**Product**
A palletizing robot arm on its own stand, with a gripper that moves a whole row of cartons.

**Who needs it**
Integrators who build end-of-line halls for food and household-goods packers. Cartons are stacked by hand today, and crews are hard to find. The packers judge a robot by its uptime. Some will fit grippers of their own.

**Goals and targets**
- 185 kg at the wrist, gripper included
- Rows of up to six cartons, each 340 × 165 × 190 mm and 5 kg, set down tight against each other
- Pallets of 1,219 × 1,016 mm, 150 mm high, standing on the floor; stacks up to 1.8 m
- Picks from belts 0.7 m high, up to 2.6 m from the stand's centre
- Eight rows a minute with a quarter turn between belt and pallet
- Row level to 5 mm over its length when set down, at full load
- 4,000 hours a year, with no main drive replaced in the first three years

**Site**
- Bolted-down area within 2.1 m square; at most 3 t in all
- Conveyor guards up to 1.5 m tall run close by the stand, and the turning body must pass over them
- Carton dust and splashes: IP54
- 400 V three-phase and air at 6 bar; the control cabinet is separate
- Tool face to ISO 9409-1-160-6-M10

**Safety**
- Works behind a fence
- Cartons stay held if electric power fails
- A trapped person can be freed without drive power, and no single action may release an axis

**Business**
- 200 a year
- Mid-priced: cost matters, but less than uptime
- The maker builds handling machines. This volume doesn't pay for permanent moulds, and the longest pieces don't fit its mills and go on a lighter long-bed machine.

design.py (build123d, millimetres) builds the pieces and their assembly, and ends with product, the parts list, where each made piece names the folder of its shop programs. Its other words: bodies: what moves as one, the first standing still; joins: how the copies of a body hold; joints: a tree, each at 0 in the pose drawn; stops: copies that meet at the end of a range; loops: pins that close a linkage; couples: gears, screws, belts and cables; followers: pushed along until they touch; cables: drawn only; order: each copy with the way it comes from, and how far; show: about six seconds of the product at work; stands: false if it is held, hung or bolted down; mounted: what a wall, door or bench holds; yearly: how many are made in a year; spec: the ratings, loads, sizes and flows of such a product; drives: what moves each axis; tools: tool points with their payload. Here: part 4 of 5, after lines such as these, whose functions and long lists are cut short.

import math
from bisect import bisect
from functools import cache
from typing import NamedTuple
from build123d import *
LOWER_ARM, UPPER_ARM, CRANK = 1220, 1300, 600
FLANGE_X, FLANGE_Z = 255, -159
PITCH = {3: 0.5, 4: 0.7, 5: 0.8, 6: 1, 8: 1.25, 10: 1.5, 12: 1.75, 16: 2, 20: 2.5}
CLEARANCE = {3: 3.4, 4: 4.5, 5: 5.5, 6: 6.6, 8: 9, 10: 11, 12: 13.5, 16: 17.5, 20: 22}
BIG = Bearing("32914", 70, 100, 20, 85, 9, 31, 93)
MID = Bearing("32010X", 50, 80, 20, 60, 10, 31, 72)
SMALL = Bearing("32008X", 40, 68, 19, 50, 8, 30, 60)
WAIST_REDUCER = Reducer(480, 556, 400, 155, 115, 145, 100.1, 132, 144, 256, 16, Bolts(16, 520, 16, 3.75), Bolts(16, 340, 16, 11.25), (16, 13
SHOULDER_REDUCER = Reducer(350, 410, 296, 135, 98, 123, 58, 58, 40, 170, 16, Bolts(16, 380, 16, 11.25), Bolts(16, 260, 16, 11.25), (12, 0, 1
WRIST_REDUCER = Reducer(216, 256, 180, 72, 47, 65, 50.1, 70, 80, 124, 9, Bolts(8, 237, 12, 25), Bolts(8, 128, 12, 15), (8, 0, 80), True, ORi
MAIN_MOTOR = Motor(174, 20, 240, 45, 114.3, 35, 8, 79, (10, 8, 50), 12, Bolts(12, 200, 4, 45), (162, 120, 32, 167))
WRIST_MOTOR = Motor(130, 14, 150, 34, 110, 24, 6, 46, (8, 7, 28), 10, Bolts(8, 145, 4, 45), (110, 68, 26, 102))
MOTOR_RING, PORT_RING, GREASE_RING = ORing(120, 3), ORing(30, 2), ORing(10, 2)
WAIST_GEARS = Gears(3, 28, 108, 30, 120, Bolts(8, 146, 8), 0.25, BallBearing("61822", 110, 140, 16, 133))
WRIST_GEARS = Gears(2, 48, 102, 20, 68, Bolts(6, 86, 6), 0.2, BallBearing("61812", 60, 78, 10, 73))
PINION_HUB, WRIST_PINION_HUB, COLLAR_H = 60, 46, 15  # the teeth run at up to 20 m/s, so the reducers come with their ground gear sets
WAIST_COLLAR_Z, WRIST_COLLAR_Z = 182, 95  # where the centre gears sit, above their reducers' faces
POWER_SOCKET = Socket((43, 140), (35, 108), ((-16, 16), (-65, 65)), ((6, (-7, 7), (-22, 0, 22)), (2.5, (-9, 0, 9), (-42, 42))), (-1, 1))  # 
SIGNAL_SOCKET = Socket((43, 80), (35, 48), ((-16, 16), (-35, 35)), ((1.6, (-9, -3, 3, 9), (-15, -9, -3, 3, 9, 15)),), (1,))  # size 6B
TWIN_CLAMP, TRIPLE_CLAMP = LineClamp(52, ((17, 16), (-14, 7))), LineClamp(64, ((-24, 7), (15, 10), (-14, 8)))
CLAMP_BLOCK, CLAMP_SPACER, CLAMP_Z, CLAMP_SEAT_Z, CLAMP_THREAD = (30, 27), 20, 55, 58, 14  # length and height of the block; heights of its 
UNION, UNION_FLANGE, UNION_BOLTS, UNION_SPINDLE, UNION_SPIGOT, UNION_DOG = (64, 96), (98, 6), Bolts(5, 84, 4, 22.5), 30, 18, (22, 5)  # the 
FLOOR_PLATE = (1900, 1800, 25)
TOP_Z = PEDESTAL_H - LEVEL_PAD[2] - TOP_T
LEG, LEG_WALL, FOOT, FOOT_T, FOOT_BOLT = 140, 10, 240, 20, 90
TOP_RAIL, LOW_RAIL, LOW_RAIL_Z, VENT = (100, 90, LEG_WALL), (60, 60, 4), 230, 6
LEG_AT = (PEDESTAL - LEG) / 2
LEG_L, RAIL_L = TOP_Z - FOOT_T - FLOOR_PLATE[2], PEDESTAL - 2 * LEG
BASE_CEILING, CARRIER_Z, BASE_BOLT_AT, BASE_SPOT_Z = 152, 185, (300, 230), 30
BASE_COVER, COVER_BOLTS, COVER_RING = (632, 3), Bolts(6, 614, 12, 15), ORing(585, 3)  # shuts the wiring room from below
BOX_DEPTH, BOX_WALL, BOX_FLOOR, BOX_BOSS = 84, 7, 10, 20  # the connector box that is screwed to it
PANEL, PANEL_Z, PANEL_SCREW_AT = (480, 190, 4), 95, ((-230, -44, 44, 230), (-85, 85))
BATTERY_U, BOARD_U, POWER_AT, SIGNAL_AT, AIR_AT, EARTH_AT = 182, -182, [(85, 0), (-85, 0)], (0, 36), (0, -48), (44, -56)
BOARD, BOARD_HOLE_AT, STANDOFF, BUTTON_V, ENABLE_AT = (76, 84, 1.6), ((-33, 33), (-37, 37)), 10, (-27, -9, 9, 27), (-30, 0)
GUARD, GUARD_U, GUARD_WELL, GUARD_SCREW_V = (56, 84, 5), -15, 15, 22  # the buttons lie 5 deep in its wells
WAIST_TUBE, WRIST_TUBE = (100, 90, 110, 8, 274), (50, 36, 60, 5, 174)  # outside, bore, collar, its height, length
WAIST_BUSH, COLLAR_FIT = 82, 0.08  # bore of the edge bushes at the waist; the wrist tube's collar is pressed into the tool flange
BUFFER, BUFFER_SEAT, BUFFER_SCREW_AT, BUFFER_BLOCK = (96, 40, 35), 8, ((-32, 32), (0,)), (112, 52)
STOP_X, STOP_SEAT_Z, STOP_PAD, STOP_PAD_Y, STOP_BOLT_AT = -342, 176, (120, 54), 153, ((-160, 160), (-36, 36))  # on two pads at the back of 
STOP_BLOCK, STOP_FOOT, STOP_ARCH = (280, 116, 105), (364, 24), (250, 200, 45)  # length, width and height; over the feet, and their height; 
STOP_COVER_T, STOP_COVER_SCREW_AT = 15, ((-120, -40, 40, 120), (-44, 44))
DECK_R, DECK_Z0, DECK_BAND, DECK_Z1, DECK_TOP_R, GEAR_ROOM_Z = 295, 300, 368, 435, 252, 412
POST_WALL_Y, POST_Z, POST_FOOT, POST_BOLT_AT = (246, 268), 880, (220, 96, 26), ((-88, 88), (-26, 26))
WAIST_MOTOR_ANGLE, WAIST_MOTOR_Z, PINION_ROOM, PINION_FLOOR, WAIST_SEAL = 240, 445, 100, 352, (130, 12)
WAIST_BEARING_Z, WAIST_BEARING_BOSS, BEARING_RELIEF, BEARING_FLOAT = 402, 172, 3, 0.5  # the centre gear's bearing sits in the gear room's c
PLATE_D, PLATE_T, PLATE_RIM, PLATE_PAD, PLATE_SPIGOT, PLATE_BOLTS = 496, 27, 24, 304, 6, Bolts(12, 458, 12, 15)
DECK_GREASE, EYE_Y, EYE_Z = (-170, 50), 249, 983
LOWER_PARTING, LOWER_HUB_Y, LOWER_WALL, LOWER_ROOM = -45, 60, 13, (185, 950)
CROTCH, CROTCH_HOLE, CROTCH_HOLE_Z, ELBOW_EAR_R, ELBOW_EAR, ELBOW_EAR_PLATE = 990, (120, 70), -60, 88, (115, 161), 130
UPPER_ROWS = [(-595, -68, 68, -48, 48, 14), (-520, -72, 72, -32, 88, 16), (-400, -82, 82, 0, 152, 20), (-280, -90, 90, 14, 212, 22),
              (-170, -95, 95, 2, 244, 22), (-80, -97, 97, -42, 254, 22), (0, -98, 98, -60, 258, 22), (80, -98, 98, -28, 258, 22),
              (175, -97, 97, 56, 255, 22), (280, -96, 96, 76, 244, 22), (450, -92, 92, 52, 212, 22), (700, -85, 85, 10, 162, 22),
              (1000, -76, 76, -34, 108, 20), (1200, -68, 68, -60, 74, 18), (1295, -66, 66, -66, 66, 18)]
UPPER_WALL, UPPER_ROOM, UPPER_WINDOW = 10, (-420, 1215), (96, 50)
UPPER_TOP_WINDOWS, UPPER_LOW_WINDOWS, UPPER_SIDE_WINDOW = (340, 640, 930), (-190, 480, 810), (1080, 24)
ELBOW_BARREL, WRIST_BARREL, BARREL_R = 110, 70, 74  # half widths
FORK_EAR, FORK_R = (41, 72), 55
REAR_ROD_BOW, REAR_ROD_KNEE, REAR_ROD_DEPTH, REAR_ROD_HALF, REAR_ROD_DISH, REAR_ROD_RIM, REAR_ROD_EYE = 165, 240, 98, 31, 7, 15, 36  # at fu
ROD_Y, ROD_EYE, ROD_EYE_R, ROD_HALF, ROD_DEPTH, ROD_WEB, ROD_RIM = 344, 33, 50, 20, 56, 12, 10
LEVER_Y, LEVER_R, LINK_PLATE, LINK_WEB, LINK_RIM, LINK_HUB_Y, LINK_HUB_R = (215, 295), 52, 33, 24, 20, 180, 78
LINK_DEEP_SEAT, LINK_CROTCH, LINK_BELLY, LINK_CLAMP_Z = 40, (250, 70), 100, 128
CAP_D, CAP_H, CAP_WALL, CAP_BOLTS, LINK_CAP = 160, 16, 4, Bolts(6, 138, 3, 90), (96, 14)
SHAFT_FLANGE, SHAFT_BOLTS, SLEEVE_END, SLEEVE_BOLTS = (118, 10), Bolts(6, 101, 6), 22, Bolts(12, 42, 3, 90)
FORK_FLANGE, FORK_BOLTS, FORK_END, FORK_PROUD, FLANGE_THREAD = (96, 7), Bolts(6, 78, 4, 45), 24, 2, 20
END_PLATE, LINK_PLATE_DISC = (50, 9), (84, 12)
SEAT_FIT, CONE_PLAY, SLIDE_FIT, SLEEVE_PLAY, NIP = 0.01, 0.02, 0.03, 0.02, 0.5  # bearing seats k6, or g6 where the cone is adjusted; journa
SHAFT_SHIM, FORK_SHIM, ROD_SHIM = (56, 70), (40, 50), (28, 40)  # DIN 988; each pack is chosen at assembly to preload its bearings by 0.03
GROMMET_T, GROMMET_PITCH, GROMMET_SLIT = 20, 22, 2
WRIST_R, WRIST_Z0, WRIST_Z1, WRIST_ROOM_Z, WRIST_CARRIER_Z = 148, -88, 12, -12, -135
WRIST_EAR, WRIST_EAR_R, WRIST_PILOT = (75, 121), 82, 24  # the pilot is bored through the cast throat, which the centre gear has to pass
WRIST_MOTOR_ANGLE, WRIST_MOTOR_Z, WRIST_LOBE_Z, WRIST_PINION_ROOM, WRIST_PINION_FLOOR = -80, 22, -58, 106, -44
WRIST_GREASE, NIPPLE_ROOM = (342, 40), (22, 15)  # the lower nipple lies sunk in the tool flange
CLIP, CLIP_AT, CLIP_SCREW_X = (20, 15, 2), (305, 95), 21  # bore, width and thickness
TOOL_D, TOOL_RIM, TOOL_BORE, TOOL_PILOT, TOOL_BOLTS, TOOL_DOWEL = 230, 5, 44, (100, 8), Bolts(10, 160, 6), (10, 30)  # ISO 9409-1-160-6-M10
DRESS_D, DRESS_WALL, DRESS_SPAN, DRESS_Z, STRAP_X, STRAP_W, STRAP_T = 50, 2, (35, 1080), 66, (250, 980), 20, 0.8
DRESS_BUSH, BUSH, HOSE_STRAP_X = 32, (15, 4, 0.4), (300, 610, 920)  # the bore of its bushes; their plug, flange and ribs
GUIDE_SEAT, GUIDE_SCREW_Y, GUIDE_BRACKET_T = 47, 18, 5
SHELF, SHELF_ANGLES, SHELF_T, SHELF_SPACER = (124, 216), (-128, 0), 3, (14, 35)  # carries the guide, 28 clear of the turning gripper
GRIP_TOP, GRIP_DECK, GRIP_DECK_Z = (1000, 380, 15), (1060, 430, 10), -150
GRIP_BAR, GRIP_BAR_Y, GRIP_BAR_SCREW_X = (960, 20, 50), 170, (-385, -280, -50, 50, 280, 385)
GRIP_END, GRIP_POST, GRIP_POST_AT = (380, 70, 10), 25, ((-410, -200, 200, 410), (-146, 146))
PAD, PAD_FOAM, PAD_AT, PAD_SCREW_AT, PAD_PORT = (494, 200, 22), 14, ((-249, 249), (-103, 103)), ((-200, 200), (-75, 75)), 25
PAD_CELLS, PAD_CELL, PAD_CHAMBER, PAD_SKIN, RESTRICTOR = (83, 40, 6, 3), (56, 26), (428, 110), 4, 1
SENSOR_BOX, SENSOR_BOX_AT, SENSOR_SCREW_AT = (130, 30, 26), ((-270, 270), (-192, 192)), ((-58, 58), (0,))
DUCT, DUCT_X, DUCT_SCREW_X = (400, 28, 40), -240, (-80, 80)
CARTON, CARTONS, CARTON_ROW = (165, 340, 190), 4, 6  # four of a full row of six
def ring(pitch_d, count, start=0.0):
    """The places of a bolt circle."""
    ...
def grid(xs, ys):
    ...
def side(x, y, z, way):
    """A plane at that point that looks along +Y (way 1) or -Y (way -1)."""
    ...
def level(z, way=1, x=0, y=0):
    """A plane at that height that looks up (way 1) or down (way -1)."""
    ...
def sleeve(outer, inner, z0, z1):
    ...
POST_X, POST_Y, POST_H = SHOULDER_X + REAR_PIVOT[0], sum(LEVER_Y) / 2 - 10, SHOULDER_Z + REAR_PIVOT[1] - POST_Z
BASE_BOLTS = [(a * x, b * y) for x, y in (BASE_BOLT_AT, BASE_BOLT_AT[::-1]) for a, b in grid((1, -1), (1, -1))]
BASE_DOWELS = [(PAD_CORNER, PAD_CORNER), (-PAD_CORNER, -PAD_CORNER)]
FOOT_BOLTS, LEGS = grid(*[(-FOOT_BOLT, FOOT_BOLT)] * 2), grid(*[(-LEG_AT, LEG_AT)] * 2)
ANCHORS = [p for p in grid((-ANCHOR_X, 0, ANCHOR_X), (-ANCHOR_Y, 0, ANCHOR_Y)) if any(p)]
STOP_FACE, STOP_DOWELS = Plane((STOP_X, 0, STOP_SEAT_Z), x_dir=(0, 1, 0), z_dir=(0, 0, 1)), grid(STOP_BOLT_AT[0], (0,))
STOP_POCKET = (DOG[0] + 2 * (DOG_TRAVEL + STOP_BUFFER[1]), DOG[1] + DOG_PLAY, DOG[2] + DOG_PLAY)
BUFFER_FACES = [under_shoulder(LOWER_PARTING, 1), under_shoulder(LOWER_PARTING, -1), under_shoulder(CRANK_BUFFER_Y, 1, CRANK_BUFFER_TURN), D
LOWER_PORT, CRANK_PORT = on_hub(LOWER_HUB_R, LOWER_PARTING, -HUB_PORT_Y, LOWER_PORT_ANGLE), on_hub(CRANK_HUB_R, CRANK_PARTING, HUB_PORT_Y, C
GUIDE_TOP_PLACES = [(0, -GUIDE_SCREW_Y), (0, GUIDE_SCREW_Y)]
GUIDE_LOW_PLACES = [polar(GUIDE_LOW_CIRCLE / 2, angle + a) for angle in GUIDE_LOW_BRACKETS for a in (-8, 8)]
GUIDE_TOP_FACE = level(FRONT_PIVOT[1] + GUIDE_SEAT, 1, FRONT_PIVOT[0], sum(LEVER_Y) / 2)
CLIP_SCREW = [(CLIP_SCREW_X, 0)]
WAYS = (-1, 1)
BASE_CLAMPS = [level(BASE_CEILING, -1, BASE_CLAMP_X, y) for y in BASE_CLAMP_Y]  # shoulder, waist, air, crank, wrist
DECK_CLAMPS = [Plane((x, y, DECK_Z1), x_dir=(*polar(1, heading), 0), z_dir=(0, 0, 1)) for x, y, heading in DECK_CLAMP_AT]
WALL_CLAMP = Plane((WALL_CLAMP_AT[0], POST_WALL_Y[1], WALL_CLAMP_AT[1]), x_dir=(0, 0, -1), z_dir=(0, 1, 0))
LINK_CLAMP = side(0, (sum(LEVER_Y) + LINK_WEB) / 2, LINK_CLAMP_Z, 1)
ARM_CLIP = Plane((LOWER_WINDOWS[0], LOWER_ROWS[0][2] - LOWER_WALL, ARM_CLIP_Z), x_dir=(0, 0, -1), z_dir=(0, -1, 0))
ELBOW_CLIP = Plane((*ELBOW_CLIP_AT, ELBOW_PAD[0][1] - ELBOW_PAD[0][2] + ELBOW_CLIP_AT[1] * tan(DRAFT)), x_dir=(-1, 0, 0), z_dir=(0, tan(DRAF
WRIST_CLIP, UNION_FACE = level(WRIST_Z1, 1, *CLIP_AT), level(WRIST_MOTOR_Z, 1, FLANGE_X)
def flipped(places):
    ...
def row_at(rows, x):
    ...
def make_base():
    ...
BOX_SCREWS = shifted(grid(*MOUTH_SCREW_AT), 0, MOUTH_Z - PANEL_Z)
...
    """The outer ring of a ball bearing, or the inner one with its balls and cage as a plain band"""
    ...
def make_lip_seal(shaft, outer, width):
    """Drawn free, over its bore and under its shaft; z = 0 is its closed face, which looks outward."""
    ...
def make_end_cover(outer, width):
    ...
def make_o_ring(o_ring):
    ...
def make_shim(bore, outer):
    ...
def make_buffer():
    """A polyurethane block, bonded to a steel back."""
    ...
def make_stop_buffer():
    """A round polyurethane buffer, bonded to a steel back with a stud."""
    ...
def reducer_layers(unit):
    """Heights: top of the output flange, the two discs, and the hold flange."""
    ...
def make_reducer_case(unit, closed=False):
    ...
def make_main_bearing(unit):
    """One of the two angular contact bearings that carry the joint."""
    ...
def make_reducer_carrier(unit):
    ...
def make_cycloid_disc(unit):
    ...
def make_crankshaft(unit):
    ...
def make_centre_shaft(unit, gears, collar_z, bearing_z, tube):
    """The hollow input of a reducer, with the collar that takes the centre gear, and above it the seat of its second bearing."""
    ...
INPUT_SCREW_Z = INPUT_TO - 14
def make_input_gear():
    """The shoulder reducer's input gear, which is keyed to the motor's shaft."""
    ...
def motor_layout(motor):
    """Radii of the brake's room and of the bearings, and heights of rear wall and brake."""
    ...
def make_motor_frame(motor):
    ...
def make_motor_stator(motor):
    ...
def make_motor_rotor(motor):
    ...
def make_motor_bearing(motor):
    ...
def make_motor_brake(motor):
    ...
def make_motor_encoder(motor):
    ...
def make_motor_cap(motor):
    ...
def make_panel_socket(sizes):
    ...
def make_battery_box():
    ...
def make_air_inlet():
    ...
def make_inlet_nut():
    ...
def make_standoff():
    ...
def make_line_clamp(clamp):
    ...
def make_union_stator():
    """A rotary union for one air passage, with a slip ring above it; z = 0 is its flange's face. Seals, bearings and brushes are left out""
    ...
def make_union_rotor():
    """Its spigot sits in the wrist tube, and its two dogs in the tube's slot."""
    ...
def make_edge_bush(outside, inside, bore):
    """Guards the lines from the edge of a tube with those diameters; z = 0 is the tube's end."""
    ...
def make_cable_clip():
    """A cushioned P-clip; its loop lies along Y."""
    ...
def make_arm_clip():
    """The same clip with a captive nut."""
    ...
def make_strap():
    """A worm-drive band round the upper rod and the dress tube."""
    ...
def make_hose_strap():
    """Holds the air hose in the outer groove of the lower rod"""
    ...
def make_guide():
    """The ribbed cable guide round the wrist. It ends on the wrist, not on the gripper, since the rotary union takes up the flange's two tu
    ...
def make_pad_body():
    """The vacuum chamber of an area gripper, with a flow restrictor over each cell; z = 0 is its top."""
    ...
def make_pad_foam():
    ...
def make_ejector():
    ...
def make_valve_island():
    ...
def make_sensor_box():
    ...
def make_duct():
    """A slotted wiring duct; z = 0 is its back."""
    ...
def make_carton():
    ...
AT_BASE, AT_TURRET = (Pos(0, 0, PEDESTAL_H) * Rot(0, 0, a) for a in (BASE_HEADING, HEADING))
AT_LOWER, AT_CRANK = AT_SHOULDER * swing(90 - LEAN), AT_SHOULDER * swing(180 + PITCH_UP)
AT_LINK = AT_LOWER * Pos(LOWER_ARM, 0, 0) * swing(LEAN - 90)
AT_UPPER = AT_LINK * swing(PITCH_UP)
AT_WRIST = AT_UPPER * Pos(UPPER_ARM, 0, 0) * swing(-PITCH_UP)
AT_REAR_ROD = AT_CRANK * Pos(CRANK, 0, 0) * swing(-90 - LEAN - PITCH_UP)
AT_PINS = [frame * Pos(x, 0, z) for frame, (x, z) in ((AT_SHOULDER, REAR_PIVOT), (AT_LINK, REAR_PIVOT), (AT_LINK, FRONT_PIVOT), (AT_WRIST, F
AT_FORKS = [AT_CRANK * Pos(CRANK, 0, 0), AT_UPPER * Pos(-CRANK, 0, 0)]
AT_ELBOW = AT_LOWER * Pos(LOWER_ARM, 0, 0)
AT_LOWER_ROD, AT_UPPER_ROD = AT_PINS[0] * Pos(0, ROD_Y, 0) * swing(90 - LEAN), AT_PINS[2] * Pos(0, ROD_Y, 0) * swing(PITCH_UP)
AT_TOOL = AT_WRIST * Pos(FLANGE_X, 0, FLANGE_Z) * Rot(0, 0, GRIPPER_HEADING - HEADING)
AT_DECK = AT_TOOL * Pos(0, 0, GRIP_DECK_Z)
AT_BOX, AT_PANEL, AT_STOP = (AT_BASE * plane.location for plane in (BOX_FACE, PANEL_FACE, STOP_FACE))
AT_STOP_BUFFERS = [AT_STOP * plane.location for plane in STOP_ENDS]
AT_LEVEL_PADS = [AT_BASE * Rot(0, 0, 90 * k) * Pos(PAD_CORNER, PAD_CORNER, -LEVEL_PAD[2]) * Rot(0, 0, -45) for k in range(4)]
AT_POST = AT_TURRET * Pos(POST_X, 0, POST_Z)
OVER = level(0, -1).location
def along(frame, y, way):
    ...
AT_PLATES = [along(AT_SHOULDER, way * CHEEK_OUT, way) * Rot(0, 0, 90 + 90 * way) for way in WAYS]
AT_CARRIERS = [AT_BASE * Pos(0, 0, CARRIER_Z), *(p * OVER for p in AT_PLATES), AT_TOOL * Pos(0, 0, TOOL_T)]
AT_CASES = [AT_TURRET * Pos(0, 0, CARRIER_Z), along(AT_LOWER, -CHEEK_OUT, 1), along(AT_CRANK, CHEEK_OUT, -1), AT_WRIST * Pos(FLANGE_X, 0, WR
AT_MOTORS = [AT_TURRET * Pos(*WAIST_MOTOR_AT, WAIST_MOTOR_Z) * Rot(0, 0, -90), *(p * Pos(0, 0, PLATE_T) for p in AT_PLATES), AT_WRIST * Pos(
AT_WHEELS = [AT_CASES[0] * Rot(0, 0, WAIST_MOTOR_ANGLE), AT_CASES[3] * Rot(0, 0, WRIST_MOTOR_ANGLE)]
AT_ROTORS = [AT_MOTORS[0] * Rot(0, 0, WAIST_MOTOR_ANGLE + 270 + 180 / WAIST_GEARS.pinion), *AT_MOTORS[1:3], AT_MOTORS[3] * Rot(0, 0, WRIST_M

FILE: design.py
AT_ENDS = [AT_TOOL * Plane((way * GRIP_BAR[0] / 2, 0, END_Z), x_dir=(0, way, 0), z_dir=(way, 0, 0)).location for way in WAYS]
AT_DUCT = AT_TOOL * side(DUCT_X, GRIP_BAR_Y + GRIP_BAR[1] / 2, -GRIP_TOP[2] - GRIP_BAR[2] / 2, 1).location
AT_RAILS = [Rot(0, 0, a) * Plane((-RAIL_L / 2, -LEG_AT, 0), x_dir=(0, 1, 0), z_dir=(1, 0, 0)).location for a in (0, 90, 180, 270)]
BIG_EYES = [along(AT_UPPER * Pos(x, 0, 0), way * (half - BIG.seat), way) for x, half in ((0, ELBOW_BARREL), (UPPER_ARM, WRIST_BARREL)) for way in WAYS]
LINK_EYES = [along(AT_LINK, LINK_HUB_Y + BIG.seat, -1), along(AT_LINK, LEVER_Y[1] - LINK_DEEP_SEAT, 1)]
MID_EYES = [along(f, way * (REAR_ROD_EYE - MID.seat), way) for f in AT_FORKS for way in WAYS]
SMALL_EYES = [along(f, ROD_Y + way * (ROD_EYE - SMALL.seat), way) for f in AT_PINS for way in WAYS]
AT_SLEEVES = [along(f, -ear - SHAFT_FLANGE[1], 1) for f, ear in ((AT_ELBOW, ELBOW_EAR[1]), (AT_WRIST, WRIST_EAR[1]))]
AT_CAPS = [along(f, way * (ear + CAP_H), -way) for f, ear, way in ((AT_ELBOW, ELBOW_EAR[1], -1), (AT_WRIST, WRIST_EAR[1], -1), (AT_WRIST, WRIST_EAR[1], 1))]
PIN_PLATES = [along(AT_PINS[k], LEVER_Y[0] + END_PLATE[1], -1) for k in (0, 1, 3)] + [along(f, ROD_Y + ROD_CONE, 1) for f in AT_PINS]
AT_PINION_PLATE = AT_ROTORS[0] * level(WAIST_PINION_Z - WAIST_MOTOR_Z, -1).location
AT_PINION_WASHER = AT_ROTORS[3] * level(-WRIST_MOTOR.reach - NIP, -1).location
AT_FORK_SLEEVES = [along(f, -FORK_EAR[1] - FORK_PROUD, 1) for f in AT_FORKS]
AT_SHAFT_FLANGES = [along(f, ear + SHAFT_FLANGE[1], 1) for f, ear in ((AT_ELBOW, ELBOW_EAR[1]), (AT_WRIST, WRIST_EAR[1]))]
AT_BASE_CLAMPS, AT_DECK_CLAMPS = [AT_BASE * plane.location for plane in BASE_CLAMPS], [AT_TURRET * plane.location for plane in DECK_CLAMPS]
AT_HOSE_CLAMPS = [AT_TURRET * WALL_CLAMP.location, AT_LINK * LINK_CLAMP.location]
AT_TWIN_CLAMPS, AT_TRIPLE_CLAMPS = AT_BASE_CLAMPS[:4] + AT_DECK_CLAMPS[:4] + AT_HOSE_CLAMPS, [AT_BASE_CLAMPS[4], AT_DECK_CLAMPS[4]]
AT_CLIPS = [AT_LOWER * ARM_CLIP.location, AT_UPPER * ELBOW_CLIP.location, AT_WRIST * WRIST_CLIP.location]
AT_STATOR, AT_UNION_ROTOR = AT_WRIST * UNION_FACE.location, AT_TOOL * Pos(0, 0, WRIST_MOTOR_Z - FLANGE_Z)
AT_BUFFERS, AT_HUB_PORTS = [AT_TURRET * plane.location for plane in BUFFER_FACES], [AT_LOWER * LOWER_PORT.location, AT_CRANK * CRANK_PORT.location]
BEARING_Z = [WAIST_BEARING_Z - CARRIER_Z, WRIST_ROOM_Z - WRIST_CARRIER_Z]
AT_GEAR_BEARINGS = [frame * Pos(0, 0, z) for frame, z in zip(AT_WHEELS, BEARING_Z)]
AT_UNDERSIDE, SHELF_DROP = AT_WRIST * level(WRIST_Z0, -1, FLANGE_X).location, GUIDE_BRACKET_T + SHELF_SPACER[1] + SHELF_T
LOW_WINDOW = (UPPER_LOW_WINDOWS[0], row_at(UPPER_ROWS, UPPER_LOW_WINDOWS[0])[3] + UPPER_WALL / 2)
SIDE_WINDOW_Y = row_at(UPPER_ROWS, UPPER_SIDE_WINDOW[0])[2] - UPPER_WALL / 2
AT_WINDOWS = [AT_UPPER * plane.location for plane in (level(LOW_WINDOW[1], -1, LOW_WINDOW[0]), side(UPPER_SIDE_WINDOW[0], SIDE_WINDOW_Y, UPPER_SIDE_WINDOW[1], 1))]
AT_CROTCH = AT_LOWER * Plane.YZ.offset(CROTCH - GROMMET_T).location * Pos(0, CROTCH_HOLE_Z)
AT_EARTH = AT_PANEL * Pos(*EARTH_AT) * OVER
AT_PADS = [AT_DECK * Pos(*p) for p in PADS]
REDUCERS = [WAIST_REDUCER, SHOULDER_REDUCER, SHOULDER_REDUCER, WRIST_REDUCER]
MOTORS = [MAIN_MOTOR] * 3 + [WRIST_MOTOR]
CARTON_AT = [((k + 0.5 - CARTON_ROW / 2) * 2 * PAD_CELLS[0], 0) for k in range(CARTONS)]


def copies(piece, frames, places=((0, 0),), z=0.0):
    """The piece at those places on each frame, lifted by z."""
    return [frame * Pos(*p, z) * piece for frame in (frames if isinstance(frames, list) else [frames]) for p in places]


def clocking(d, length, shank, frames, at):
    """A diamond pin at that place on each frame, with its lands across the line to the frame's origin."""
    turn = Rot(0, 0, math.degrees(math.atan2(at[1], at[0])))
    return copies(make_diamond_pin(d, length, shank), [frame * Pos(*at) * turn for frame in frames], z=-shank)


def in_groove(o_ring, faces):
    return copies(make_o_ring(o_ring), faces, z=o_ring.cord / 2 - o_ring.depth)


def main_bearings(k):
    unit = REDUCERS[k]
    output, _, hold, _ = reducer_layers(unit)
    return [AT_CASES[k] * Pos(0, 0, z) * make_main_bearing(unit) for z in (output / 2, hold + 1)]


def discs(k):
    return [AT_CARRIERS[k] * Pos(0, 0, z + 0.5) * make_cycloid_disc(REDUCERS[k]) for z in reducer_layers(REDUCERS[k])[:2]]


def crankshafts(k):
    return copies(make_crankshaft(REDUCERS[k]), AT_CARRIERS[k], ring(REDUCERS[k].crank_circle, 3, 90))


def motor_bearings(k):
    return [AT_MOTORS[k] * Pos(0, 0, z) * make_motor_bearing(MOTORS[k]) for z in (2.05, motor_layout(MOTORS[k])[2] + 0.05)]


def case_screws(k, length):
    unit = REDUCERS[k]
    d = unit.case_bolts.d
    return copies(make_cap_screw(d, length), AT_CASES[k] * level(unit.flange_from + (d + 1) * unit.sunk, -1).location, flipped(unit.case_bolts.places))


if __name__ == "__main__":
    assembly = Compound(children=[
        Pos(0, 0, 0) * make_floor_plate(),  # Floor plate-1
        *copies(make_anchor(), Pos(), ANCHORS, FLOOR_PLATE[2]),  # Anchor
        *copies(make_foot(), Pos(), LEGS, FLOOR_PLATE[2]),  # Foot
        *copies(make_cap_screw(20, 40), Pos(), around(LEGS, FOOT_BOLTS), FLOOR_PLATE[2] + FOOT_T),  # Foot screw
        *copies(make_leg(), [Pos(x, y) * Rot(0, 0, 90 - math.copysign(90, y)) for x, y in LEGS], z=FLOOR_PLATE[2] + FOOT_T),  # Leg
        *copies(make_low_rail(), [Pos(0, 0, LOW_RAIL_Z) * f for f in AT_RAILS]),  # Low rail
        *copies(make_top_rail(), [Pos(0, 0, TOP_Z - TOP_RAIL[1] / 2) * f for f in AT_RAILS]),  # Top rail
        Pos(0, 0, TOP_Z) * make_top_plate(),  # Top plate-1
        *copies(make_dowel(16, 50), AT_BASE, BASE_DOWELS[:1], -32),  # Base dowel
        *clocking(16, 50, 32, [AT_BASE], BASE_DOWELS[1]),  # Base diamond pin
        *copies(make_level_pad(), AT_LEVEL_PADS),  # Level pad
        AT_BASE * make_base(),  # Base-1
        *copies(make_cap_screw(20, 70), AT_BASE, BASE_BOLTS, BASE_SPOT_Z),  # Base screw
        *in_groove(COVER_RING, AT_BASE * OVER),  # Cover ring
        AT_BASE * OVER * make_base_cover(),  # Base cover-1
        *copies(make_cap_screw(6, 12), AT_BASE * OVER, COVER_BOLTS.places, BASE_COVER[1]),  # Cover screw
        *copies(make_dowel(16, 30), AT_STOP, STOP_DOWELS[:1], -15),  # Stop dowel
        *clocking(16, 30, 15, [AT_STOP], STOP_DOWELS[1]),  # Stop diamond pin
        AT_STOP * make_stop_block(),  # Stop block-1
        *copies(make_cap_screw(16, 50), AT_STOP, grid(*STOP_BOLT_AT), STOP_FOOT[1]),  # Stop screw
        *copies(make_stop_buffer(), AT_STOP_BUFFERS),  # Stop buffer
        AT_STOP * Pos(0, 0, STOP_BLOCK[2] - STOP_POCKET[2]) * make_stop_dog(),  # Stop dog-1
        AT_STOP * Pos(0, 0, STOP_BLOCK[2]) * make_stop_cover(),  # Stop cover-1
        *copies(make_sunk_screw(8, 30), AT_STOP, grid(*STOP_COVER_SCREW_AT), STOP_BLOCK[2] + STOP_COVER_T),  # Stop cover screw
        AT_BOX * make_connector_box(),  # Connector box-1
        *copies(make_cap_screw(6, 20), AT_BOX, BOX_SCREWS, BOX_FLOOR),  # Box screw
        AT_PANEL * make_connector_plate(),  # Connector plate-1
        *copies(make_cap_screw(6, 12), AT_PANEL, grid(*PANEL_SCREW_AT), PANEL[2]),  # Panel screw
        *copies(make_panel_socket(POWER_SOCKET), AT_PANEL, POWER_AT, PANEL[2]),  # Power socket
        AT_PANEL * Pos(*SIGNAL_AT, PANEL[2]) * make_panel_socket(SIGNAL_SOCKET),  # Signal socket-1
        AT_PANEL * Pos(BATTERY_U, 0, PANEL[2]) * make_battery_box(),  # Battery box-1
        *copies(make_cap_screw(4, 8), AT_PANEL, PANEL_SCREWS, PANEL[2] + 4),  # Socket screw
        AT_PANEL * Pos(*AIR_AT, PANEL[2]) * make_air_inlet(),  # Air inlet-1
        AT_PANEL * Pos(*AIR_AT) * OVER * make_inlet_nut(),  # Inlet nut-1
        AT_EARTH * Pos(0, 0, -PANEL[2]) * make_earth_stud(),  # Earth stud-1
        AT_EARTH * sleeve(12, 6.4, 0, 1.6),  # Earth washer-1
        AT_EARTH * Pos(0, 0, 1.6) * make_earth_nut(),  # Earth nut-1
        *copies(make_standoff(), AT_PANEL * OVER, BOARD_HOLES, -PANEL[2]),  # Standoff
        AT_PANEL * Pos(BOARD_U, 0, -STANDOFF - BOARD[2]) * make_brake_board(),  # Brake board-1
        *copies(make_cap_screw(3, 8), AT_PANEL * OVER, BOARD_HOLES, STANDOFF + BOARD[2]),  # Board screw
        AT_PANEL * Pos(BOARD_U + GUARD_U, 0, PANEL[2]) * make_button_membrane(),  # Button membrane-1
        AT_PANEL * Pos(BOARD_U, 0, GUARD_Z) * make_button_guard(),  # Button guard-1
        *copies(make_cap_screw(4, 10), AT_PANEL, GUARD_SCREWS, GUARD_Z + GUARD[2]),  # Guard screw
        AT_CARRIERS[0] * Pos(0, 0, -WAIST_TUBE[3]) * make_waist_tube(),  # Waist tube-1
        *copies(make_edge_bush(*WAIST_TUBE[:2], WAIST_BUSH), [AT_BASE * level(BASE_CEILING, -1).location, AT_CARRIERS[0] * Pos(0, 0, WAIST_TUBE[4] - WAIST_TUBE[3])]),  # Waist bush
        *clocking(16, 30, 15, AT_CARRIERS[:1], WAIST_REDUCER.dowel[1:]),  # Waist dowel
        AT_CARRIERS[0] * make_reducer_carrier(WAIST_REDUCER),  # Waist carrier-1
        AT_CASES[0] * make_reducer_case(WAIST_REDUCER),  # Waist case-1
        *in_groove(WAIST_REDUCER.face_ring, AT_CARRIERS[0] * OVER),  # Waist tube ring
        *in_groove(WAIST_REDUCER.case_ring, AT_CASES[0] * Pos(0, 0, WAIST_REDUCER.flange_to)),  # Waist case ring
        *main_bearings(0),  # Waist main bearing
        *discs(0),  # Waist disc
        *crankshafts(0),  # Waist crankshaft

        AT_WHEELS[0] * make_centre_shaft(WAIST_REDUCER, WAIST_GEARS, WAIST_COLLAR_Z, BEARING_Z[0], WAIST_TUBE),  # Waist centre shaft-1
        AT_GEAR_BEARINGS[0] * make_ball_ring(WAIST_GEARS.bearing, False),  # Waist inner ring-1
        AT_GEAR_BEARINGS[0] * make_ball_ring(WAIST_GEARS.bearing, True),  # Waist outer ring-1
        AT_WHEELS[0] * Pos(0, 0, WAIST_COLLAR_Z) * make_waist_gear(),  # Waist gear-1
        *copies(make_cap_screw(8, 35), AT_WHEELS[0], WAIST_GEARS.bolts.places, WAIST_COLLAR_Z + WAIST_GEARS.width - 9),  # Waist gear screw
        *copies(make_cap_screw(16, 55), AT_BASE * OVER, flipped(WAIST_REDUCER.carrier_bolts.places), -BASE_CEILING - 3),  # Waist carrier screw
        *case_screws(0, 35),  # Waist case screw
        AT_TURRET * make_turret(),  # Turret-1
        AT_TURRET * Pos(0, 0, WAIST_MOTOR_Z) * make_lip_seal(WAIST_TUBE[0], *WAIST_SEAL),  # Waist seal-1
        AT_ROTORS[0] * Pos(0, 0, WAIST_PINION_Z - WAIST_MOTOR_Z) * make_waist_pinion(),  # Waist pinion-1
        *copies(make_motor_frame(MAIN_MOTOR), AT_MOTORS[:3]),  # Main motor frame
        *copies(make_motor_stator(MAIN_MOTOR), AT_MOTORS[:3]),  # Main motor stator
        *copies(make_motor_rotor(MAIN_MOTOR), AT_ROTORS[:3]),  # Main motor rotor
        *[b for k in range(3) for b in motor_bearings(k)],  # Main motor bearing
        *copies(make_motor_brake(MAIN_MOTOR), AT_MOTORS[:3]),  # Main motor brake
        *copies(make_motor_encoder(MAIN_MOTOR), AT_MOTORS[:3]),  # Main motor encoder
        *copies(make_motor_cap(MAIN_MOTOR), AT_MOTORS[:3]),  # Main motor cap
        *copies(make_cap_screw(12, 35), AT_MOTORS[:3], MAIN_MOTOR.bolts.places, MAIN_MOTOR.flange),  # Main motor screw
        *in_groove(MOTOR_RING, [f * OVER for f in AT_MOTORS]),  # Motor ring
        *copies(make_motor_plate(), AT_PLATES),  # Motor plate
        *copies(make_cap_screw(12, 30), AT_PLATES, PLATE_BOLTS.places, PLATE_T - 13),  # Plate screw
        *copies(make_cap_screw(16, 55), AT_PLATES, SHOULDER_REDUCER.carrier_bolts.places, PLATE_T),  # Shoulder carrier screw
        *clocking(12, 28, 13, AT_CARRIERS[1:3], SHOULDER_REDUCER.dowel[1:]),  # Shoulder dowel
        *copies(make_reducer_carrier(SHOULDER_REDUCER), AT_CARRIERS[1:3]),  # Shoulder carrier
        *copies(make_reducer_case(SHOULDER_REDUCER, True), AT_CASES[1:3]),  # Shoulder case
        *in_groove(SHOULDER_REDUCER.face_ring, [f * OVER for f in AT_CARRIERS[1:3]]),  # Shoulder ring
        *in_groove(SHOULDER_REDUCER.case_ring, [f * Pos(0, 0, SHOULDER_REDUCER.flange_to) for f in AT_CASES[1:3]]),  # Shoulder case ring
        *main_bearings(1) + main_bearings(2),  # Shoulder main bearing
        *discs(1) + discs(2),  # Shoulder disc
        *crankshafts(1) + crankshafts(2),  # Shoulder crankshaft
        *copies(make_input_gear(), AT_CARRIERS[1:3]),  # Input gear
        *copies(make_cap_screw(12, 100), AT_CARRIERS[1:3], z=INPUT_SCREW_Z),  # Input gear screw
        *case_screws(1, 50) + case_screws(2, 50),  # Shoulder case screw
        *copies(make_grease_nipple(), AT_TURRET, [DECK_GREASE], DECK_Z1) + copies(make_grease_nipple(), AT_BASE * OVER, flipped(WAIST_REDUCER.ports), -BASE_CEILING - 3)
        + copies(make_grease_nipple(), AT_PLATES, SHOULDER_REDUCER.ports, PLATE_T) + copies(make_grease_nipple(), AT_HUB_PORTS) + copies(make_grease_nipple(), AT_WRIST, [WRIST_GREASE], WRIST_Z1)
        + copies(make_grease_nipple(), AT_TOOL * OVER, flipped(WRIST_REDUCER.ports), -NIPPLE_ROOM[1]),  # Grease nipple
        *in_groove(GREASE_RING, [AT_CARRIERS[k] * Pos(*REDUCERS[k].ports[0]) * OVER for k in (0, 3)]),  # Grease ring
        *copies(make_buffer(), AT_BUFFERS),  # Buffer
        *copies(make_cap_screw(10, 25), AT_BUFFERS, grid(*BUFFER_SCREW_AT), BUFFER_SEAT),  # Buffer screw
        *copies(make_line_clamp(TWIN_CLAMP), AT_TWIN_CLAMPS),  # Twin clamp
        *copies(make_line_clamp(TRIPLE_CLAMP), AT_TRIPLE_CLAMPS),  # Triple clamp
        *copies(make_cap_screw(8, 70), AT_TWIN_CLAMPS + AT_TRIPLE_CLAMPS, z=CLAMP_SEAT_Z),  # Clamp screw
        AT_POST * make_rod_post(),  # Rod post-1
        *copies(make_dowel(10, 26), AT_POST, grid(POST_BOLT_AT[0], (POST_Y,)), -13),  # Post dowel
        *copies(make_cap_screw(12, 45), AT_POST * Pos(0, POST_Y), grid(*POST_BOLT_AT), POST_FOOT[2]),  # Post screw
        AT_LOWER * make_lower_arm(),  # Lower arm-1
        AT_CRANK * make_crank(),  # Crank-1
        AT_REAR_ROD * make_rear_rod(),  # Rear rod-1
        AT_UPPER * make_upper_arm(),  # Upper arm-1
        AT_CROTCH * make_elbow_grommet(),  # Elbow grommet-1
        *copies(make_arm_grommet(), AT_WINDOWS, z=-GROMMET_T / 2),  # Arm grommet
        AT_LINK * make_elbow_link(),  # Elbow link-1
        AT_LOWER_ROD * make_lower_rod(),  # Lower rod-1
        AT_UPPER_ROD * make_upper_rod(),  # Upper rod-1
        AT_WRIST * make_wrist_body(),  # Wrist body-1
        *copies(make_cup(BIG), BIG_EYES + LINK_EYES),  # Arm cup
        *copies(make_cone(BIG), BIG_EYES + LINK_EYES),  # Arm cone
        *copies(make_lip_seal(BIG.journal, BIG.outer, BIG.seal), BIG_EYES + LINK_EYES[:1], z=BIG.seat),  # Arm seal
        along(AT_ELBOW, LINK_CONES[1] - NIP, -1) * make_elbow_shaft(),  # Elbow shaft-1
        along(AT_WRIST, WRIST_EAR[1] + SHAFT_FLANGE[1], -1) * make_wrist_shaft(),  # Wrist shaft-1
        *copies(make_sunk_screw(6, 25), AT_SHAFT_FLANGES, SHAFT_BOLTS.places),  # Shaft flange screw
        *copies(make_pivot_sleeve(), AT_SLEEVES),  # Pivot sleeve
        *copies(make_shim(*SHAFT_SHIM), [*(f * Pos(0, 0, SLEEVE_END) for f in AT_SLEEVES), along(AT_ELBOW, LINK_CONES[1], -1)]),  # Shaft shim
        *copies(make_cap_screw(12, 30), [f * OVER for f in AT_SLEEVES], SLEEVE_BOLTS.places, -13),  # Sleeve screw
        *copies(make_pivot_cap(), AT_CAPS),  # Pivot cap
        *copies(make_sunk_screw(6, 25), [f * OVER for f in AT_CAPS], CAP_BOLTS.places),  # Cap screw
        along(AT_ELBOW, LINK_CONES[1], 1) * make_shaft_plate(),  # Shaft plate-1
        *copies(make_sunk_screw(12, 35), along(AT_ELBOW, LINK_CONES[1], 1), SLEEVE_BOLTS.places, LINK_PLATE_DISC[1]),  # Shaft plate screw
        along(AT_LINK, LEVER_Y[1], 1) * make_end_cover(BIG.outer, 10),  # Link cover-1
        *copies(make_cup(MID), MID_EYES),  # Fork cup
        *copies(make_cone(MID), MID_EYES),  # Fork cone
        *copies(make_lip_seal(MID.journal, MID.outer, MID.seal), MID_EYES, z=MID.seat),  # Fork seal
        *copies(make_fork_pin(), [along(f, FORK_EAR[1] + FORK_FLANGE[1], -1) for f in AT_FORKS]),  # Fork pin
        *copies(make_sunk_screw(6, 25), [along(f, FORK_EAR[1] + FORK_FLANGE[1], 1) for f in AT_FORKS], FORK_BOLTS.places),  # Fork flange screw
        *copies(make_fork_sleeve(), AT_FORK_SLEEVES),  # Fork sleeve
        *copies(make_shim(*FORK_SHIM), AT_FORK_SLEEVES, z=FORK_END),  # Fork shim
        *copies(make_cap_screw(16, 40), [f * OVER for f in AT_FORK_SLEEVES], z=-16),  # Fork screw
        *copies(make_cup(SMALL), SMALL_EYES),  # Rod cup
        *copies(make_cone(SMALL), SMALL_EYES),  # Rod cone
        *copies(make_lip_seal(SMALL.journal, SMALL.outer, SMALL.seal), SMALL_EYES[::2], z=SMALL.seat),  # Rod seal
        *copies(make_end_cover(SMALL.outer, SMALL.seal), SMALL_EYES[1::2], z=SMALL.seat),  # Rod cover
        *copies(make_rod_pin(), [along(f, LEVER_Y[1] - PIN_IN_LEVER, 1) for f in AT_PINS]),  # Rod pin
        *copies(make_shim(*ROD_SHIM), PIN_PLATES[3:], z=-NIP),  # Rod shim
        *copies(make_end_plate(), [*PIN_PLATES, AT_PINION_PLATE]),  # End plate
        *copies(make_sunk_screw(12, 30), [*PIN_PLATES, AT_PINION_PLATE], z=END_PLATE[1]),  # End screw
        along(AT_PINS[2], LEVER_Y[0] - LINK_CAP[1], 1) * make_link_cap(),  # Link cap-1
        along(AT_PINS[2], LEVER_Y[0] - LINK_CAP[1], -1) * make_sunk_screw(12, 45),  # Link cap screw-1
        AT_CARRIERS[3] * make_reducer_carrier(WRIST_REDUCER),  # Wrist carrier-1
        AT_CASES[3] * make_reducer_case(WRIST_REDUCER),  # Wrist case-1
        *in_groove(WRIST_REDUCER.face_ring, AT_CARRIERS[3] * OVER),  # Wrist tube ring
        *in_groove(WRIST_REDUCER.case_ring, AT_CASES[3] * Pos(0, 0, WRIST_REDUCER.flange_to)),  # Wrist case ring
        *main_bearings(3),  # Wrist main bearing
        *discs(3),  # Wrist disc
        *crankshafts(3),  # Wrist crankshaft
        AT_WHEELS[1] * make_centre_shaft(WRIST_REDUCER, WRIST_GEARS, WRIST_COLLAR_Z, BEARING_Z[1], WRIST_TUBE),  # Wrist centre shaft-1
        AT_GEAR_BEARINGS[1] * make_ball_ring(WRIST_GEARS.bearing, False),  # Wrist inner ring-1
        AT_GEAR_BEARINGS[1] * make_ball_ring(WRIST_GEARS.bearing, True),  # Wrist outer ring-1
        AT_WHEELS[1] * Pos(0, 0, WRIST_COLLAR_Z) * make_wrist_gear(),  # Wrist gear-1
        *copies(make_cap_screw(6, 25), AT_WHEELS[1], WRIST_GEARS.bolts.places, WRIST_COLLAR_Z + WRIST_GEARS.width - 7),  # Wrist gear screw
        *case_screws(3, 25),  # Wrist case screw
        AT_WRIST * Pos(FLANGE_X, 0, WRIST_MOTOR_Z) * make_lip_seal(SMALL.journal, SMALL.outer, SMALL.seal),  # Rod seal-5
        AT_CARRIERS[3] * Pos(0, 0, -WRIST_TUBE[3]) * make_wrist_tube(),  # Wrist tube-1
        AT_ROTORS[3] * Pos(0, 0, WRIST_GEAR_Z - 1 - WRIST_MOTOR_Z) * make_wrist_pinion(),  # Wrist pinion-1
        AT_PINION_WASHER * sleeve(30, 10.5, 0, 2.5),  # Pinion washer-1
        AT_PINION_WASHER * Pos(0, 0, 2.5) * make_cap_screw(10, 25),  # Pinion screw-1
        AT_MOTORS[3] * make_motor_frame(WRIST_MOTOR),  # Wrist motor frame-1
        AT_MOTORS[3] * make_motor_stator(WRIST_MOTOR),  # Wrist motor stator-1
        AT_ROTORS[3] * make_motor_rotor(WRIST_MOTOR),  # Wrist motor rotor-1
        *motor_bearings(3),  # Wrist motor bearing
        AT_MOTORS[3] * make_motor_brake(WRIST_MOTOR),  # Wrist motor brake-1
        AT_MOTORS[3] * make_motor_encoder(WRIST_MOTOR),  # Wrist motor encoder-1
        AT_MOTORS[3] * make_motor_cap(WRIST_MOTOR),  # Wrist motor cap-1
        *copies(make_cap_screw(8, 30), AT_MOTORS[3], WRIST_MOTOR.bolts.places, WRIST_MOTOR.flange),  # Wrist motor screw
        AT_STATOR * make_union_stator(),  # Union stator-1
        AT_UNION_ROTOR * make_union_rotor(),  # Union rotor-1
        *copies(make_cap_screw(5, 16), AT_STATOR, UNION_BOLTS.places, UNION_FLANGE[1]),  # Union screw
        AT_CLIPS[0] * make_arm_clip(),  # Arm clip-1
        *copies(make_cap_screw(6, 25), AT_CLIPS[0] * OVER, CLIP_SCREW, LOWER_WALL),  # Arm clip screw
        *copies(make_cable_clip(), AT_CLIPS[1:]),  # Cable clip
        *copies(make_cap_screw(6, 12), AT_CLIPS[1:], CLIP_SCREW, CLIP[2]),  # Clip screw
        AT_TOOL * make_tool_flange(),  # Tool flange-1
        *clocking(8, 24, 12, AT_CARRIERS[3:], WRIST_REDUCER.dowel[1:]),  # Flange dowel
        *copies(make_cap_screw(8, 30), AT_TOOL * OVER, WRIST_REDUCER.carrier_bolts.places, -9),  # Flange screw
        AT_UPPER_ROD * Plane.YZ.offset(DRESS_SPAN[0]).location * Pos(0, DRESS_Z) * make_dress_tube(),  # Dress tube-1
        *copies(make_edge_bush(DRESS_D, DRESS_D - 2 * DRESS_WALL, DRESS_BUSH),
                [AT_UPPER_ROD * Plane((x, 0, DRESS_Z), z_dir=(way, 0, 0)).location for x, way in zip(DRESS_SPAN, WAYS)]),  # Tube bush
        *copies(make_saddle(), AT_UPPER_ROD, grid(STRAP_X, (0,))),  # Saddle
        *copies(make_strap(), AT_UPPER_ROD, grid(STRAP_X, (0,))),  # Strap
        *copies(make_hose_strap(), AT_LOWER_ROD, grid(HOSE_STRAP_X, (0,))),  # Hose strap
        AT_WRIST * make_guide(),  # Cable guide-1
        *copies(make_cap_screw(6, 14), AT_WRIST * GUIDE_TOP_FACE.location, GUIDE_TOP_PLACES, GUIDE_BRACKET_T),  # Guide screw
        *copies(sleeve(SHELF_SPACER[0], CLEARANCE[6], 0, SHELF_SPACER[1]), AT_UNDERSIDE, flipped(GUIDE_LOW_PLACES), GUIDE_BRACKET_T),  # Shelf spacer
        AT_WRIST * Pos(FLANGE_X, 0, WRIST_Z0 - SHELF_DROP) * make_guide_shelf(),  # Guide shelf-1
        *copies(make_cap_screw(6, 55), AT_UNDERSIDE, flipped(GUIDE_LOW_PLACES), SHELF_DROP),  # Shelf screw
        AT_TOOL * Pos(0, 0, -GRIP_TOP[2]) * make_gripper_top(),  # Gripper top-1
        AT_TOOL * Pos(0, 0, -SPIGOT_SHANK) * make_gripper_spigot(),  # Gripper spigot-1
        *copies(make_dowel(10, 26), AT_TOOL, [TOOL_DOWEL_AT], -14),  # Gripper dowel
        *copies(make_cap_screw(10, 35), AT_TOOL * OVER, TOOL_BOLTS.places, GRIP_TOP[2]),  # Gripper screw
        *copies(make_gripper_bar(), AT_TOOL, grid((0,), (-GRIP_BAR_Y, GRIP_BAR_Y)), -GRIP_TOP[2] - GRIP_BAR[2]),  # Gripper bar
        *copies(make_sunk_screw(8, 30), AT_TOOL, BAR_SCREWS),  # Bar screw
        *copies(make_gripper_end(), AT_ENDS),  # Gripper end
        *copies(make_cap_screw(8, 25), AT_ENDS, END_SCREWS, GRIP_END[2]),  # End plate screw
        AT_DUCT * make_duct(),  # Wiring duct-1
        *copies(make_cap_screw(5, 12), AT_DUCT, grid(DUCT_SCREW_X, (0,)), 2),  # Duct screw
        *copies(make_gripper_post(), AT_DECK, GRIP_POSTS),  # Gripper post
        *copies(make_sunk_screw(10, 35), AT_TOOL, GRIP_POSTS),  # Post top screw
        AT_DECK * Pos(0, 0, -GRIP_DECK[2]) * make_gripper_deck(),  # Gripper deck-1
        *copies(make_sunk_screw(10, 30), AT_DECK * OVER, GRIP_POSTS, GRIP_DECK[2]),  # Deck screw
        *copies(make_pad_body(), AT_DECK, PADS, -GRIP_DECK[2]),  # Suction pad
        *copies(make_pad_foam(), AT_DECK, PADS, -GRIP_DECK[2]),  # Suction foam
        *copies(make_cap_screw(8, 22), AT_DECK, around(PADS, grid(*PAD_SCREW_AT))),  # Pad screw
        *copies(make_ejector(), AT_DECK, PADS),  # Ejector
        *in_groove(PORT_RING, [f * Pos(0, 0, -GRIP_DECK[2]) for f in AT_PADS] + [f * OVER for f in AT_PADS]),  # Port ring
        *copies(make_valve_island(), AT_DECK, [VALVES_AT]),  # Valve island
        *copies(make_cap_screw(6, 14), AT_DECK, DECK_M6, 6),  # Ejector screw
        *copies(make_sensor_box(), AT_DECK, grid(*SENSOR_BOX_AT)),  # Sensor box
        *copies(make_cap_screw(4, 12), AT_DECK, DECK_M4, 6),  # Sensor box screw
        *copies(make_carton(), AT_DECK, CARTON_AT, -GRIP_DECK[2] - PAD[2] - PAD_FOAM),  # Carton
    ])


# ---------------------------------------------------------------- The product
YELLOW, GREY, LIGHT_GREY, BLACK = "#f0d000 paint", "#4a4a50 paint", "#b4b0aa paint", "black paint"
STEEL, IRON, CAST_ALU, ALU = "mild steel S235", "ductile iron", "aluminium A356", "aluminium 6061-T6"  # the foundry heat-treats the A356 castings to T6 before they are machined
SHAFT_STEEL, GEAR_STEEL = "alloy steel 42CrMo4", "case-hardening steel 16MnCr5"
MADE = {
    "Floor plate": (STEEL, "#8c9090 paint"), "Foot": (STEEL, LIGHT_GREY), "Leg": (STEEL, LIGHT_GREY), "Low rail": (STEEL, LIGHT_GREY), "Top rail": (STEEL, LIGHT_GREY),
    "Top plate": (STEEL, LIGHT_GREY), "Base": ("cast iron", GREY), "Connector plate": (STEEL, GREY), "Brake board": ("FR4", "green plastic"),
    "Turret": (IRON, YELLOW), "Motor plate": (IRON, YELLOW), "Rod post": (IRON, YELLOW),
    "Lower arm": (IRON, YELLOW), "Crank": (IRON, YELLOW), "Rear rod": (IRON, YELLOW), "Upper arm": (CAST_ALU, YELLOW),
    "Lower rod": (CAST_ALU, YELLOW), "Upper rod": (CAST_ALU, YELLOW), "Elbow link": (CAST_ALU, YELLOW), "Wrist body": (CAST_ALU, YELLOW),
    "Waist tube": ("steel C45", "blackened steel"), "Wrist tube": ("steel C45", "blackened steel"),
    "Elbow shaft": (SHAFT_STEEL, "blackened steel"), "Wrist shaft": (SHAFT_STEEL, "blackened steel"), "Pivot sleeve": (SHAFT_STEEL, "blackened steel"),
    "Fork pin": (SHAFT_STEEL, YELLOW), "Fork sleeve": (SHAFT_STEEL, YELLOW), "Rod pin": (SHAFT_STEEL, "blackened steel"),
    "End plate": ("steel C45", "blackened steel"), "Shaft plate": ("steel C45", "blackened steel"), "Link cap": ("steel C45", "blackened steel"),
    "Pivot cap": (ALU, BLACK), "Tool flange": ("steel C45", "blackened steel"), "Dress tube": (ALU, "#5c5860 paint"), "Saddle": ("PA12", "black plastic"),
    "Gripper top": (ALU, "aluminium"), "Gripper spigot": (ALU, "aluminium"), "Gripper bar": (ALU, "aluminium"), "Gripper end": (ALU, "aluminium"),
    "Gripper post": (ALU, "aluminium"), "Gripper deck": (ALU, "aluminium"), "Arm grommet": ("rubber EPDM", "black rubber"), "Elbow grommet": ("rubber EPDM", "black rubber"),
    "Level pad": (STEEL, "blackened steel"), "Base cover": (STEEL, GREY), "Connector box": (CAST_ALU, GREY), "Button guard": ("PA12", "black plastic"),
    "Stop block": (IRON, GREY), "Stop dog": ("steel C45", "blackened steel"), "Stop cover": (STEEL, GREY), "Guide shelf": (STEEL, BLACK), "Button membrane": ("silicone", "clear"),
}
# Screws are of class 12.9, or 10.9 if countersunk, and go in with medium thread-locker.
CAP_SCREWS = {
    "Foot screw": "M20x40", "Base screw": "M20x70", "Panel screw": "M6x12", "Socket screw": "M4x8", "Board screw": "M3x8", "Waist gear screw": "M8x35",
    "Waist carrier screw": "M16x55", "Waist case screw": "M16x35", "Main motor screw": "M12x35", "Plate screw": "M12x30", "Shoulder carrier screw": "M16x55",
    "Input gear screw": "M12x100", "Shoulder case screw": "M16x50", "Buffer screw": "M10x25", "Post screw": "M12x45", "Sleeve screw": "M12x30", "Fork screw": "M16x40",
    "Wrist gear screw": "M6x25", "Wrist case screw": "M8x25", "Pinion screw": "M10x25", "Wrist motor screw": "M8x30", "Flange screw": "M8x30", "Guide screw": "M6x14",
    "Gripper screw": "M10x35", "End plate screw": "M8x25", "Duct screw": "M5x12", "Pad screw": "M8x22",
    "Ejector screw": "M6x14", "Sensor box screw": "M4x12", "Clip screw": "M6x12", "Clamp screw": "M8x70", "Union screw": "M5x16",
    "Cover screw": "M6x12", "Stop screw": "M16x50", "Box screw": "M6x20", "Guard screw": "M4x10", "Arm clip screw": "M6x25", "Shelf screw": "M6x55",
}
SUNK_SCREWS = {"Cap screw": "M6x25", "Shaft plate screw": "M12x35", "End screw": "M12x30", "Link cap screw": "M12x45", "Deck screw": "M10x30", "Bar screw": "M8x30",
               "Post top screw": "M10x35", "Shaft flange screw": "M6x25", "Fork flange screw": "M6x25", "Stop cover screw": "M8x30"}
DOWELS = {"Base dowel": "16x50", "Stop dowel": "16x30", "Post dowel": "10x26", "Gripper dowel": "10x26"}
DIAMOND_PINS = {"Base diamond pin": ("16 x 50", 68), "Stop diamond pin": ("16 x 30", 38), "Waist dowel": ("16 x 30", 38), "Shoulder dowel": ("12 x 28", 20), "Flange dowel": ("8 x 24", 8)}
O_RINGS = {"Motor ring": MOTOR_RING, "Waist tube ring": WAIST_REDUCER.face_ring, "Waist case ring": WAIST_REDUCER.case_ring, "Shoulder ring": SHOULDER_REDUCER.face_ring,
           "Wrist tube ring": WRIST_REDUCER.face_ring, "Wrist case ring": WRIST_REDUCER.case_ring, "Port ring": PORT_RING, "Grease ring": GREASE_RING,
           "Shoulder case ring": SHOULDER_REDUCER.case_ring, "Cover ring": COVER_RING}
SHIMS = {"Shaft shim": (SHAFT_SHIM, 5), "Fork shim": (FORK_SHIM, 3), "Rod shim": (ROD_SHIM, 2)}


def names(piece, *numbers):
    """Copies by number; a pair (first, last) is a run."""
    return [f"{piece}-{n}" for item in numbers for n in (range(item[0], item[1] + 1) if isinstance(item, tuple) else [item])]


def run(piece, count, group=0):
    """The group-th run of so many copies."""
    return names(piece, (group * count + 1, group * count + count))


def thread(d, places, z0, z1, male=False):
    return [{"male": male, "d": d, "pitch": PITCH[d], "from": [x, y, z0], "to": [x, y, z1]} for x, y in places]


def bought(name, finish, material, grams, **more):
    return {"bought": name, "finish": finish, "material": material, "grams": grams, **more}


def reducer_pieces(prefix, name, unit, kilograms):
    d = unit.carrier_bolts.d
    pieces = {f"{prefix} {part}": bought(name, "black paint" if part == "case" else "steel", "bearing steel 100Cr6", round(1000 * kg))
              for part, kg in zip(("case", "carrier", "main bearing", "disc", "crankshaft"), kilograms)}
    pieces[f"{prefix} carrier"]["threads"] = thread(d, unit.carrier_bolts.places, 0, 2 * d + 2)
    return pieces


def motor_pieces(prefix, name, motor, kilograms):
    looks = {"frame": ("black paint", "aluminium A380"), "stator": ("copper", "electrical steel M270-35A"), "rotor": ("steel", "steel C45"), "bearing": ("steel", "bearing steel 100Cr6"),
             "brake": ("zinc steel", "steel C45"), "encoder": ("aluminium", "aluminium A380"), "cap": ("#c81428 plastic", "PBT-GF30")}
    pieces = {f"{prefix} motor {part}": bought(name, *look, round(1000 * kg)) for (part, look), kg in zip(looks.items(), kilograms)}
    pieces[f"{prefix} motor rotor"]["threads"] = thread(motor.end_screw, [(0, 0)], -motor.reach, 28 - motor.reach)
    return pieces

def gear_pieces(prefix, gears, grams):
    return {f"{prefix} {part}": bought(f"{what}, module {gears.module}, {count} teeth, case-hardened and ground to DIN 3962 grade 6, backlash {gears.backlash}", "steel", GEAR_STEEL, mass)
            for part, what, count, mass in zip(("gear", "pinion"), ("centre gear", "input pinion"), (gears.wheel, gears.pinion), grams)}


def ball_bearing_pieces(prefix, bearing, grams):
    name = f"deep groove ball bearing {bearing.name}, {bearing.bore} x {bearing.outer} x {bearing.width}"
    return {f"{prefix} {part} ring": bought(name, "steel", "bearing steel 100Cr6", grams // 2) for part in ("inner", "outer")}


def bearing_pieces(prefix, bearing, grams):
    name = f"taper roller bearing {bearing.name}, {bearing.bore} x {bearing.outer} x {bearing.width}"
    return {f"{prefix} cup": bought(name, "steel", "bearing steel 100Cr6", round(0.35 * grams)), f"{prefix} cone": bought(name, "steel", "bearing steel 100Cr6", round(0.65 * grams)),
            f"{prefix} seal": bought(f"lip seal DIN 3760 {bearing.journal} x {bearing.outer} x {bearing.seal}", "black rubber", "rubber NBR", round(0.06 * grams))}


WAIST_UNIT = "hollow cycloidal reducer, size 500C, 4900 N m, ratio 36.3"
SHOULDER_UNIT = "cycloidal reducer, size 700N, 7000 N m, ratio 165"
WRIST_UNIT = "hollow cycloidal reducer, size 100C, 980 N m, ratio 36.75"
PAD_UNIT = "vacuum area gripper 494 x 200 with sealing foam and a 1 mm flow restrictor in each opening"
UNION_UNIT = "rotary union for air, 10 bore, 10 bar, with a six-way slip ring for 24 V 5 A and fieldbus"
MAIN_UNIT = ("AC servo motor 400 V, 7 kW continuous, 1.4 N m/A, 50 N m at stall, 130 N m peak, 70 N m short-time at 4000 rpm, "
             "with 24 V brake of 65 N m, absolute encoder and thermal protector")
WRIST_MOTOR_UNIT = "AC servo motor 400 V, 2.5 kW continuous, 1.4 N m/A, 12 N m at stall, 35 N m peak, 4000 rpm, with 24 V brake of 12 N m, absolute encoder and thermal protector"
pieces = {
    **{name: {"folder": name.lower().replace(" ", "_"), "material": material, "finish": finish} for name, (material, finish) in MADE.items()},
    **{name: {"bought": f"ISO4762 {size}", "finish": "blackened steel"} for name, size in CAP_SCREWS.items()},
    **{name: {"bought": f"ISO10642 {size}", "finish": "blackened steel"} for name, size in SUNK_SCREWS.items()},
    **{name: {"bought": f"ISO2338 {size}"} for name, size in DOWELS.items()},
    **{name: bought(f"diamond locating pin {size}, hardened and ground, shank m6", "steel", "bearing steel 100Cr6", grams) for name, (size, grams) in DIAMOND_PINS.items()},
    **{name: {"bought": f"ORING {bore}x{cord}", "material": "rubber NBR"} for name, (bore, cord) in O_RINGS.items()},
    **{name: bought(f"shim ring DIN 988 {bore} x {outer} x {NIP}", "steel", "spring steel", grams) for name, ((bore, outer), grams) in SHIMS.items()},
    **reducer_pieces("Waist", WAIST_UNIT, WAIST_REDUCER, (44, 59, 4, 13, 3.3)),
    **reducer_pieces("Shoulder", SHOULDER_UNIT, SHOULDER_REDUCER, (28, 39, 2.5, 7, 1.9)),
    **reducer_pieces("Wrist", WRIST_UNIT, WRIST_REDUCER, (5.5, 7.4, 0.5, 1.3, 0.3)),
    "Waist centre shaft": bought(WAIST_UNIT, "steel", GEAR_STEEL, 7500, threads=thread(8, WAIST_GEARS.bolts.places, WAIST_COLLAR_Z, WAIST_COLLAR_Z - COLLAR_H)),
    "Wrist centre shaft": bought(WRIST_UNIT, "steel", GEAR_STEEL, 1700, threads=thread(6, WRIST_GEARS.bolts.places, WRIST_COLLAR_Z, WRIST_COLLAR_Z - COLLAR_H)),
    "Input gear": bought(SHOULDER_UNIT, "steel", GEAR_STEEL, 1600),
    **gear_pieces("Waist", WAIST_GEARS, (16500, 1700)), **gear_pieces("Wrist", WRIST_GEARS, (4500, 1400)),
    **ball_bearing_pieces("Waist", WAIST_GEARS.bearing, 500), **ball_bearing_pieces("Wrist", WRIST_GEARS.bearing, 110),
    **motor_pieces("Main", MAIN_UNIT, MAIN_MOTOR, (6.4, 11.2, 9.8, 0.35, 4, 0.6, 0.3)),
    **motor_pieces("Wrist", WRIST_MOTOR_UNIT, WRIST_MOTOR, (2.8, 4.2, 2.8, 0.12, 1.2, 0.3, 0.15)),
    **bearing_pieces("Arm", BIG, 490), **bearing_pieces("Fork", MID, 370), **bearing_pieces("Rod", SMALL, 280),
    "Waist seal": bought("lip seal DIN 3760 AS, with dust lip, 100 x 130 x 12", "black rubber", "rubber NBR", 85),
    "Link cover": bought("end cover seal 100 x 10", "black rubber", "rubber NBR", 60),
    "Rod cover": bought("end cover seal 68 x 8", "black rubber", "rubber NBR", 30),
    "Pinion washer": bought("large washer ISO 7093 M10", "zinc steel", STEEL, 12),
    "Anchor": bought("bonded floor anchor M20 with nut and washer", "zinc steel", "bolt steel 23MnB4", 190),
    "Standoff": {"bought": "STANDOFF M3x14"},
    "Earth stud": {"bought": "STUD M6x15"}, "Earth washer": {"bought": "ISO7089 M6"}, "Earth nut": {"bought": "ISO7040 M6"},
    "Power socket": bought("coded panel socket, size 24B, 690 V, 6 contacts of 100 A and 6 of 16 A, with earth contact", "grey paint", "aluminium A380", 480),
    "Signal socket": bought("keyed panel socket, size 6B, 250 V, 24 contacts of 10 A, with earth contact", "grey paint", "aluminium A380", 170),
    "Battery box": bought("panel battery box with four D cells and 1 A fuse, 6 V", "black plastic", "ABS", 680),
    "Air inlet": bought("bulkhead union M16 with tail for air hose of 10 bore", "nickel", "brass CW617N", 60, threads=[{**thread(16, [(0, 0)], 0, -26, True)[0], "pitch": 1.5}]),
    "Inlet nut": {"bought": "ISO4035 M16x1.5"},
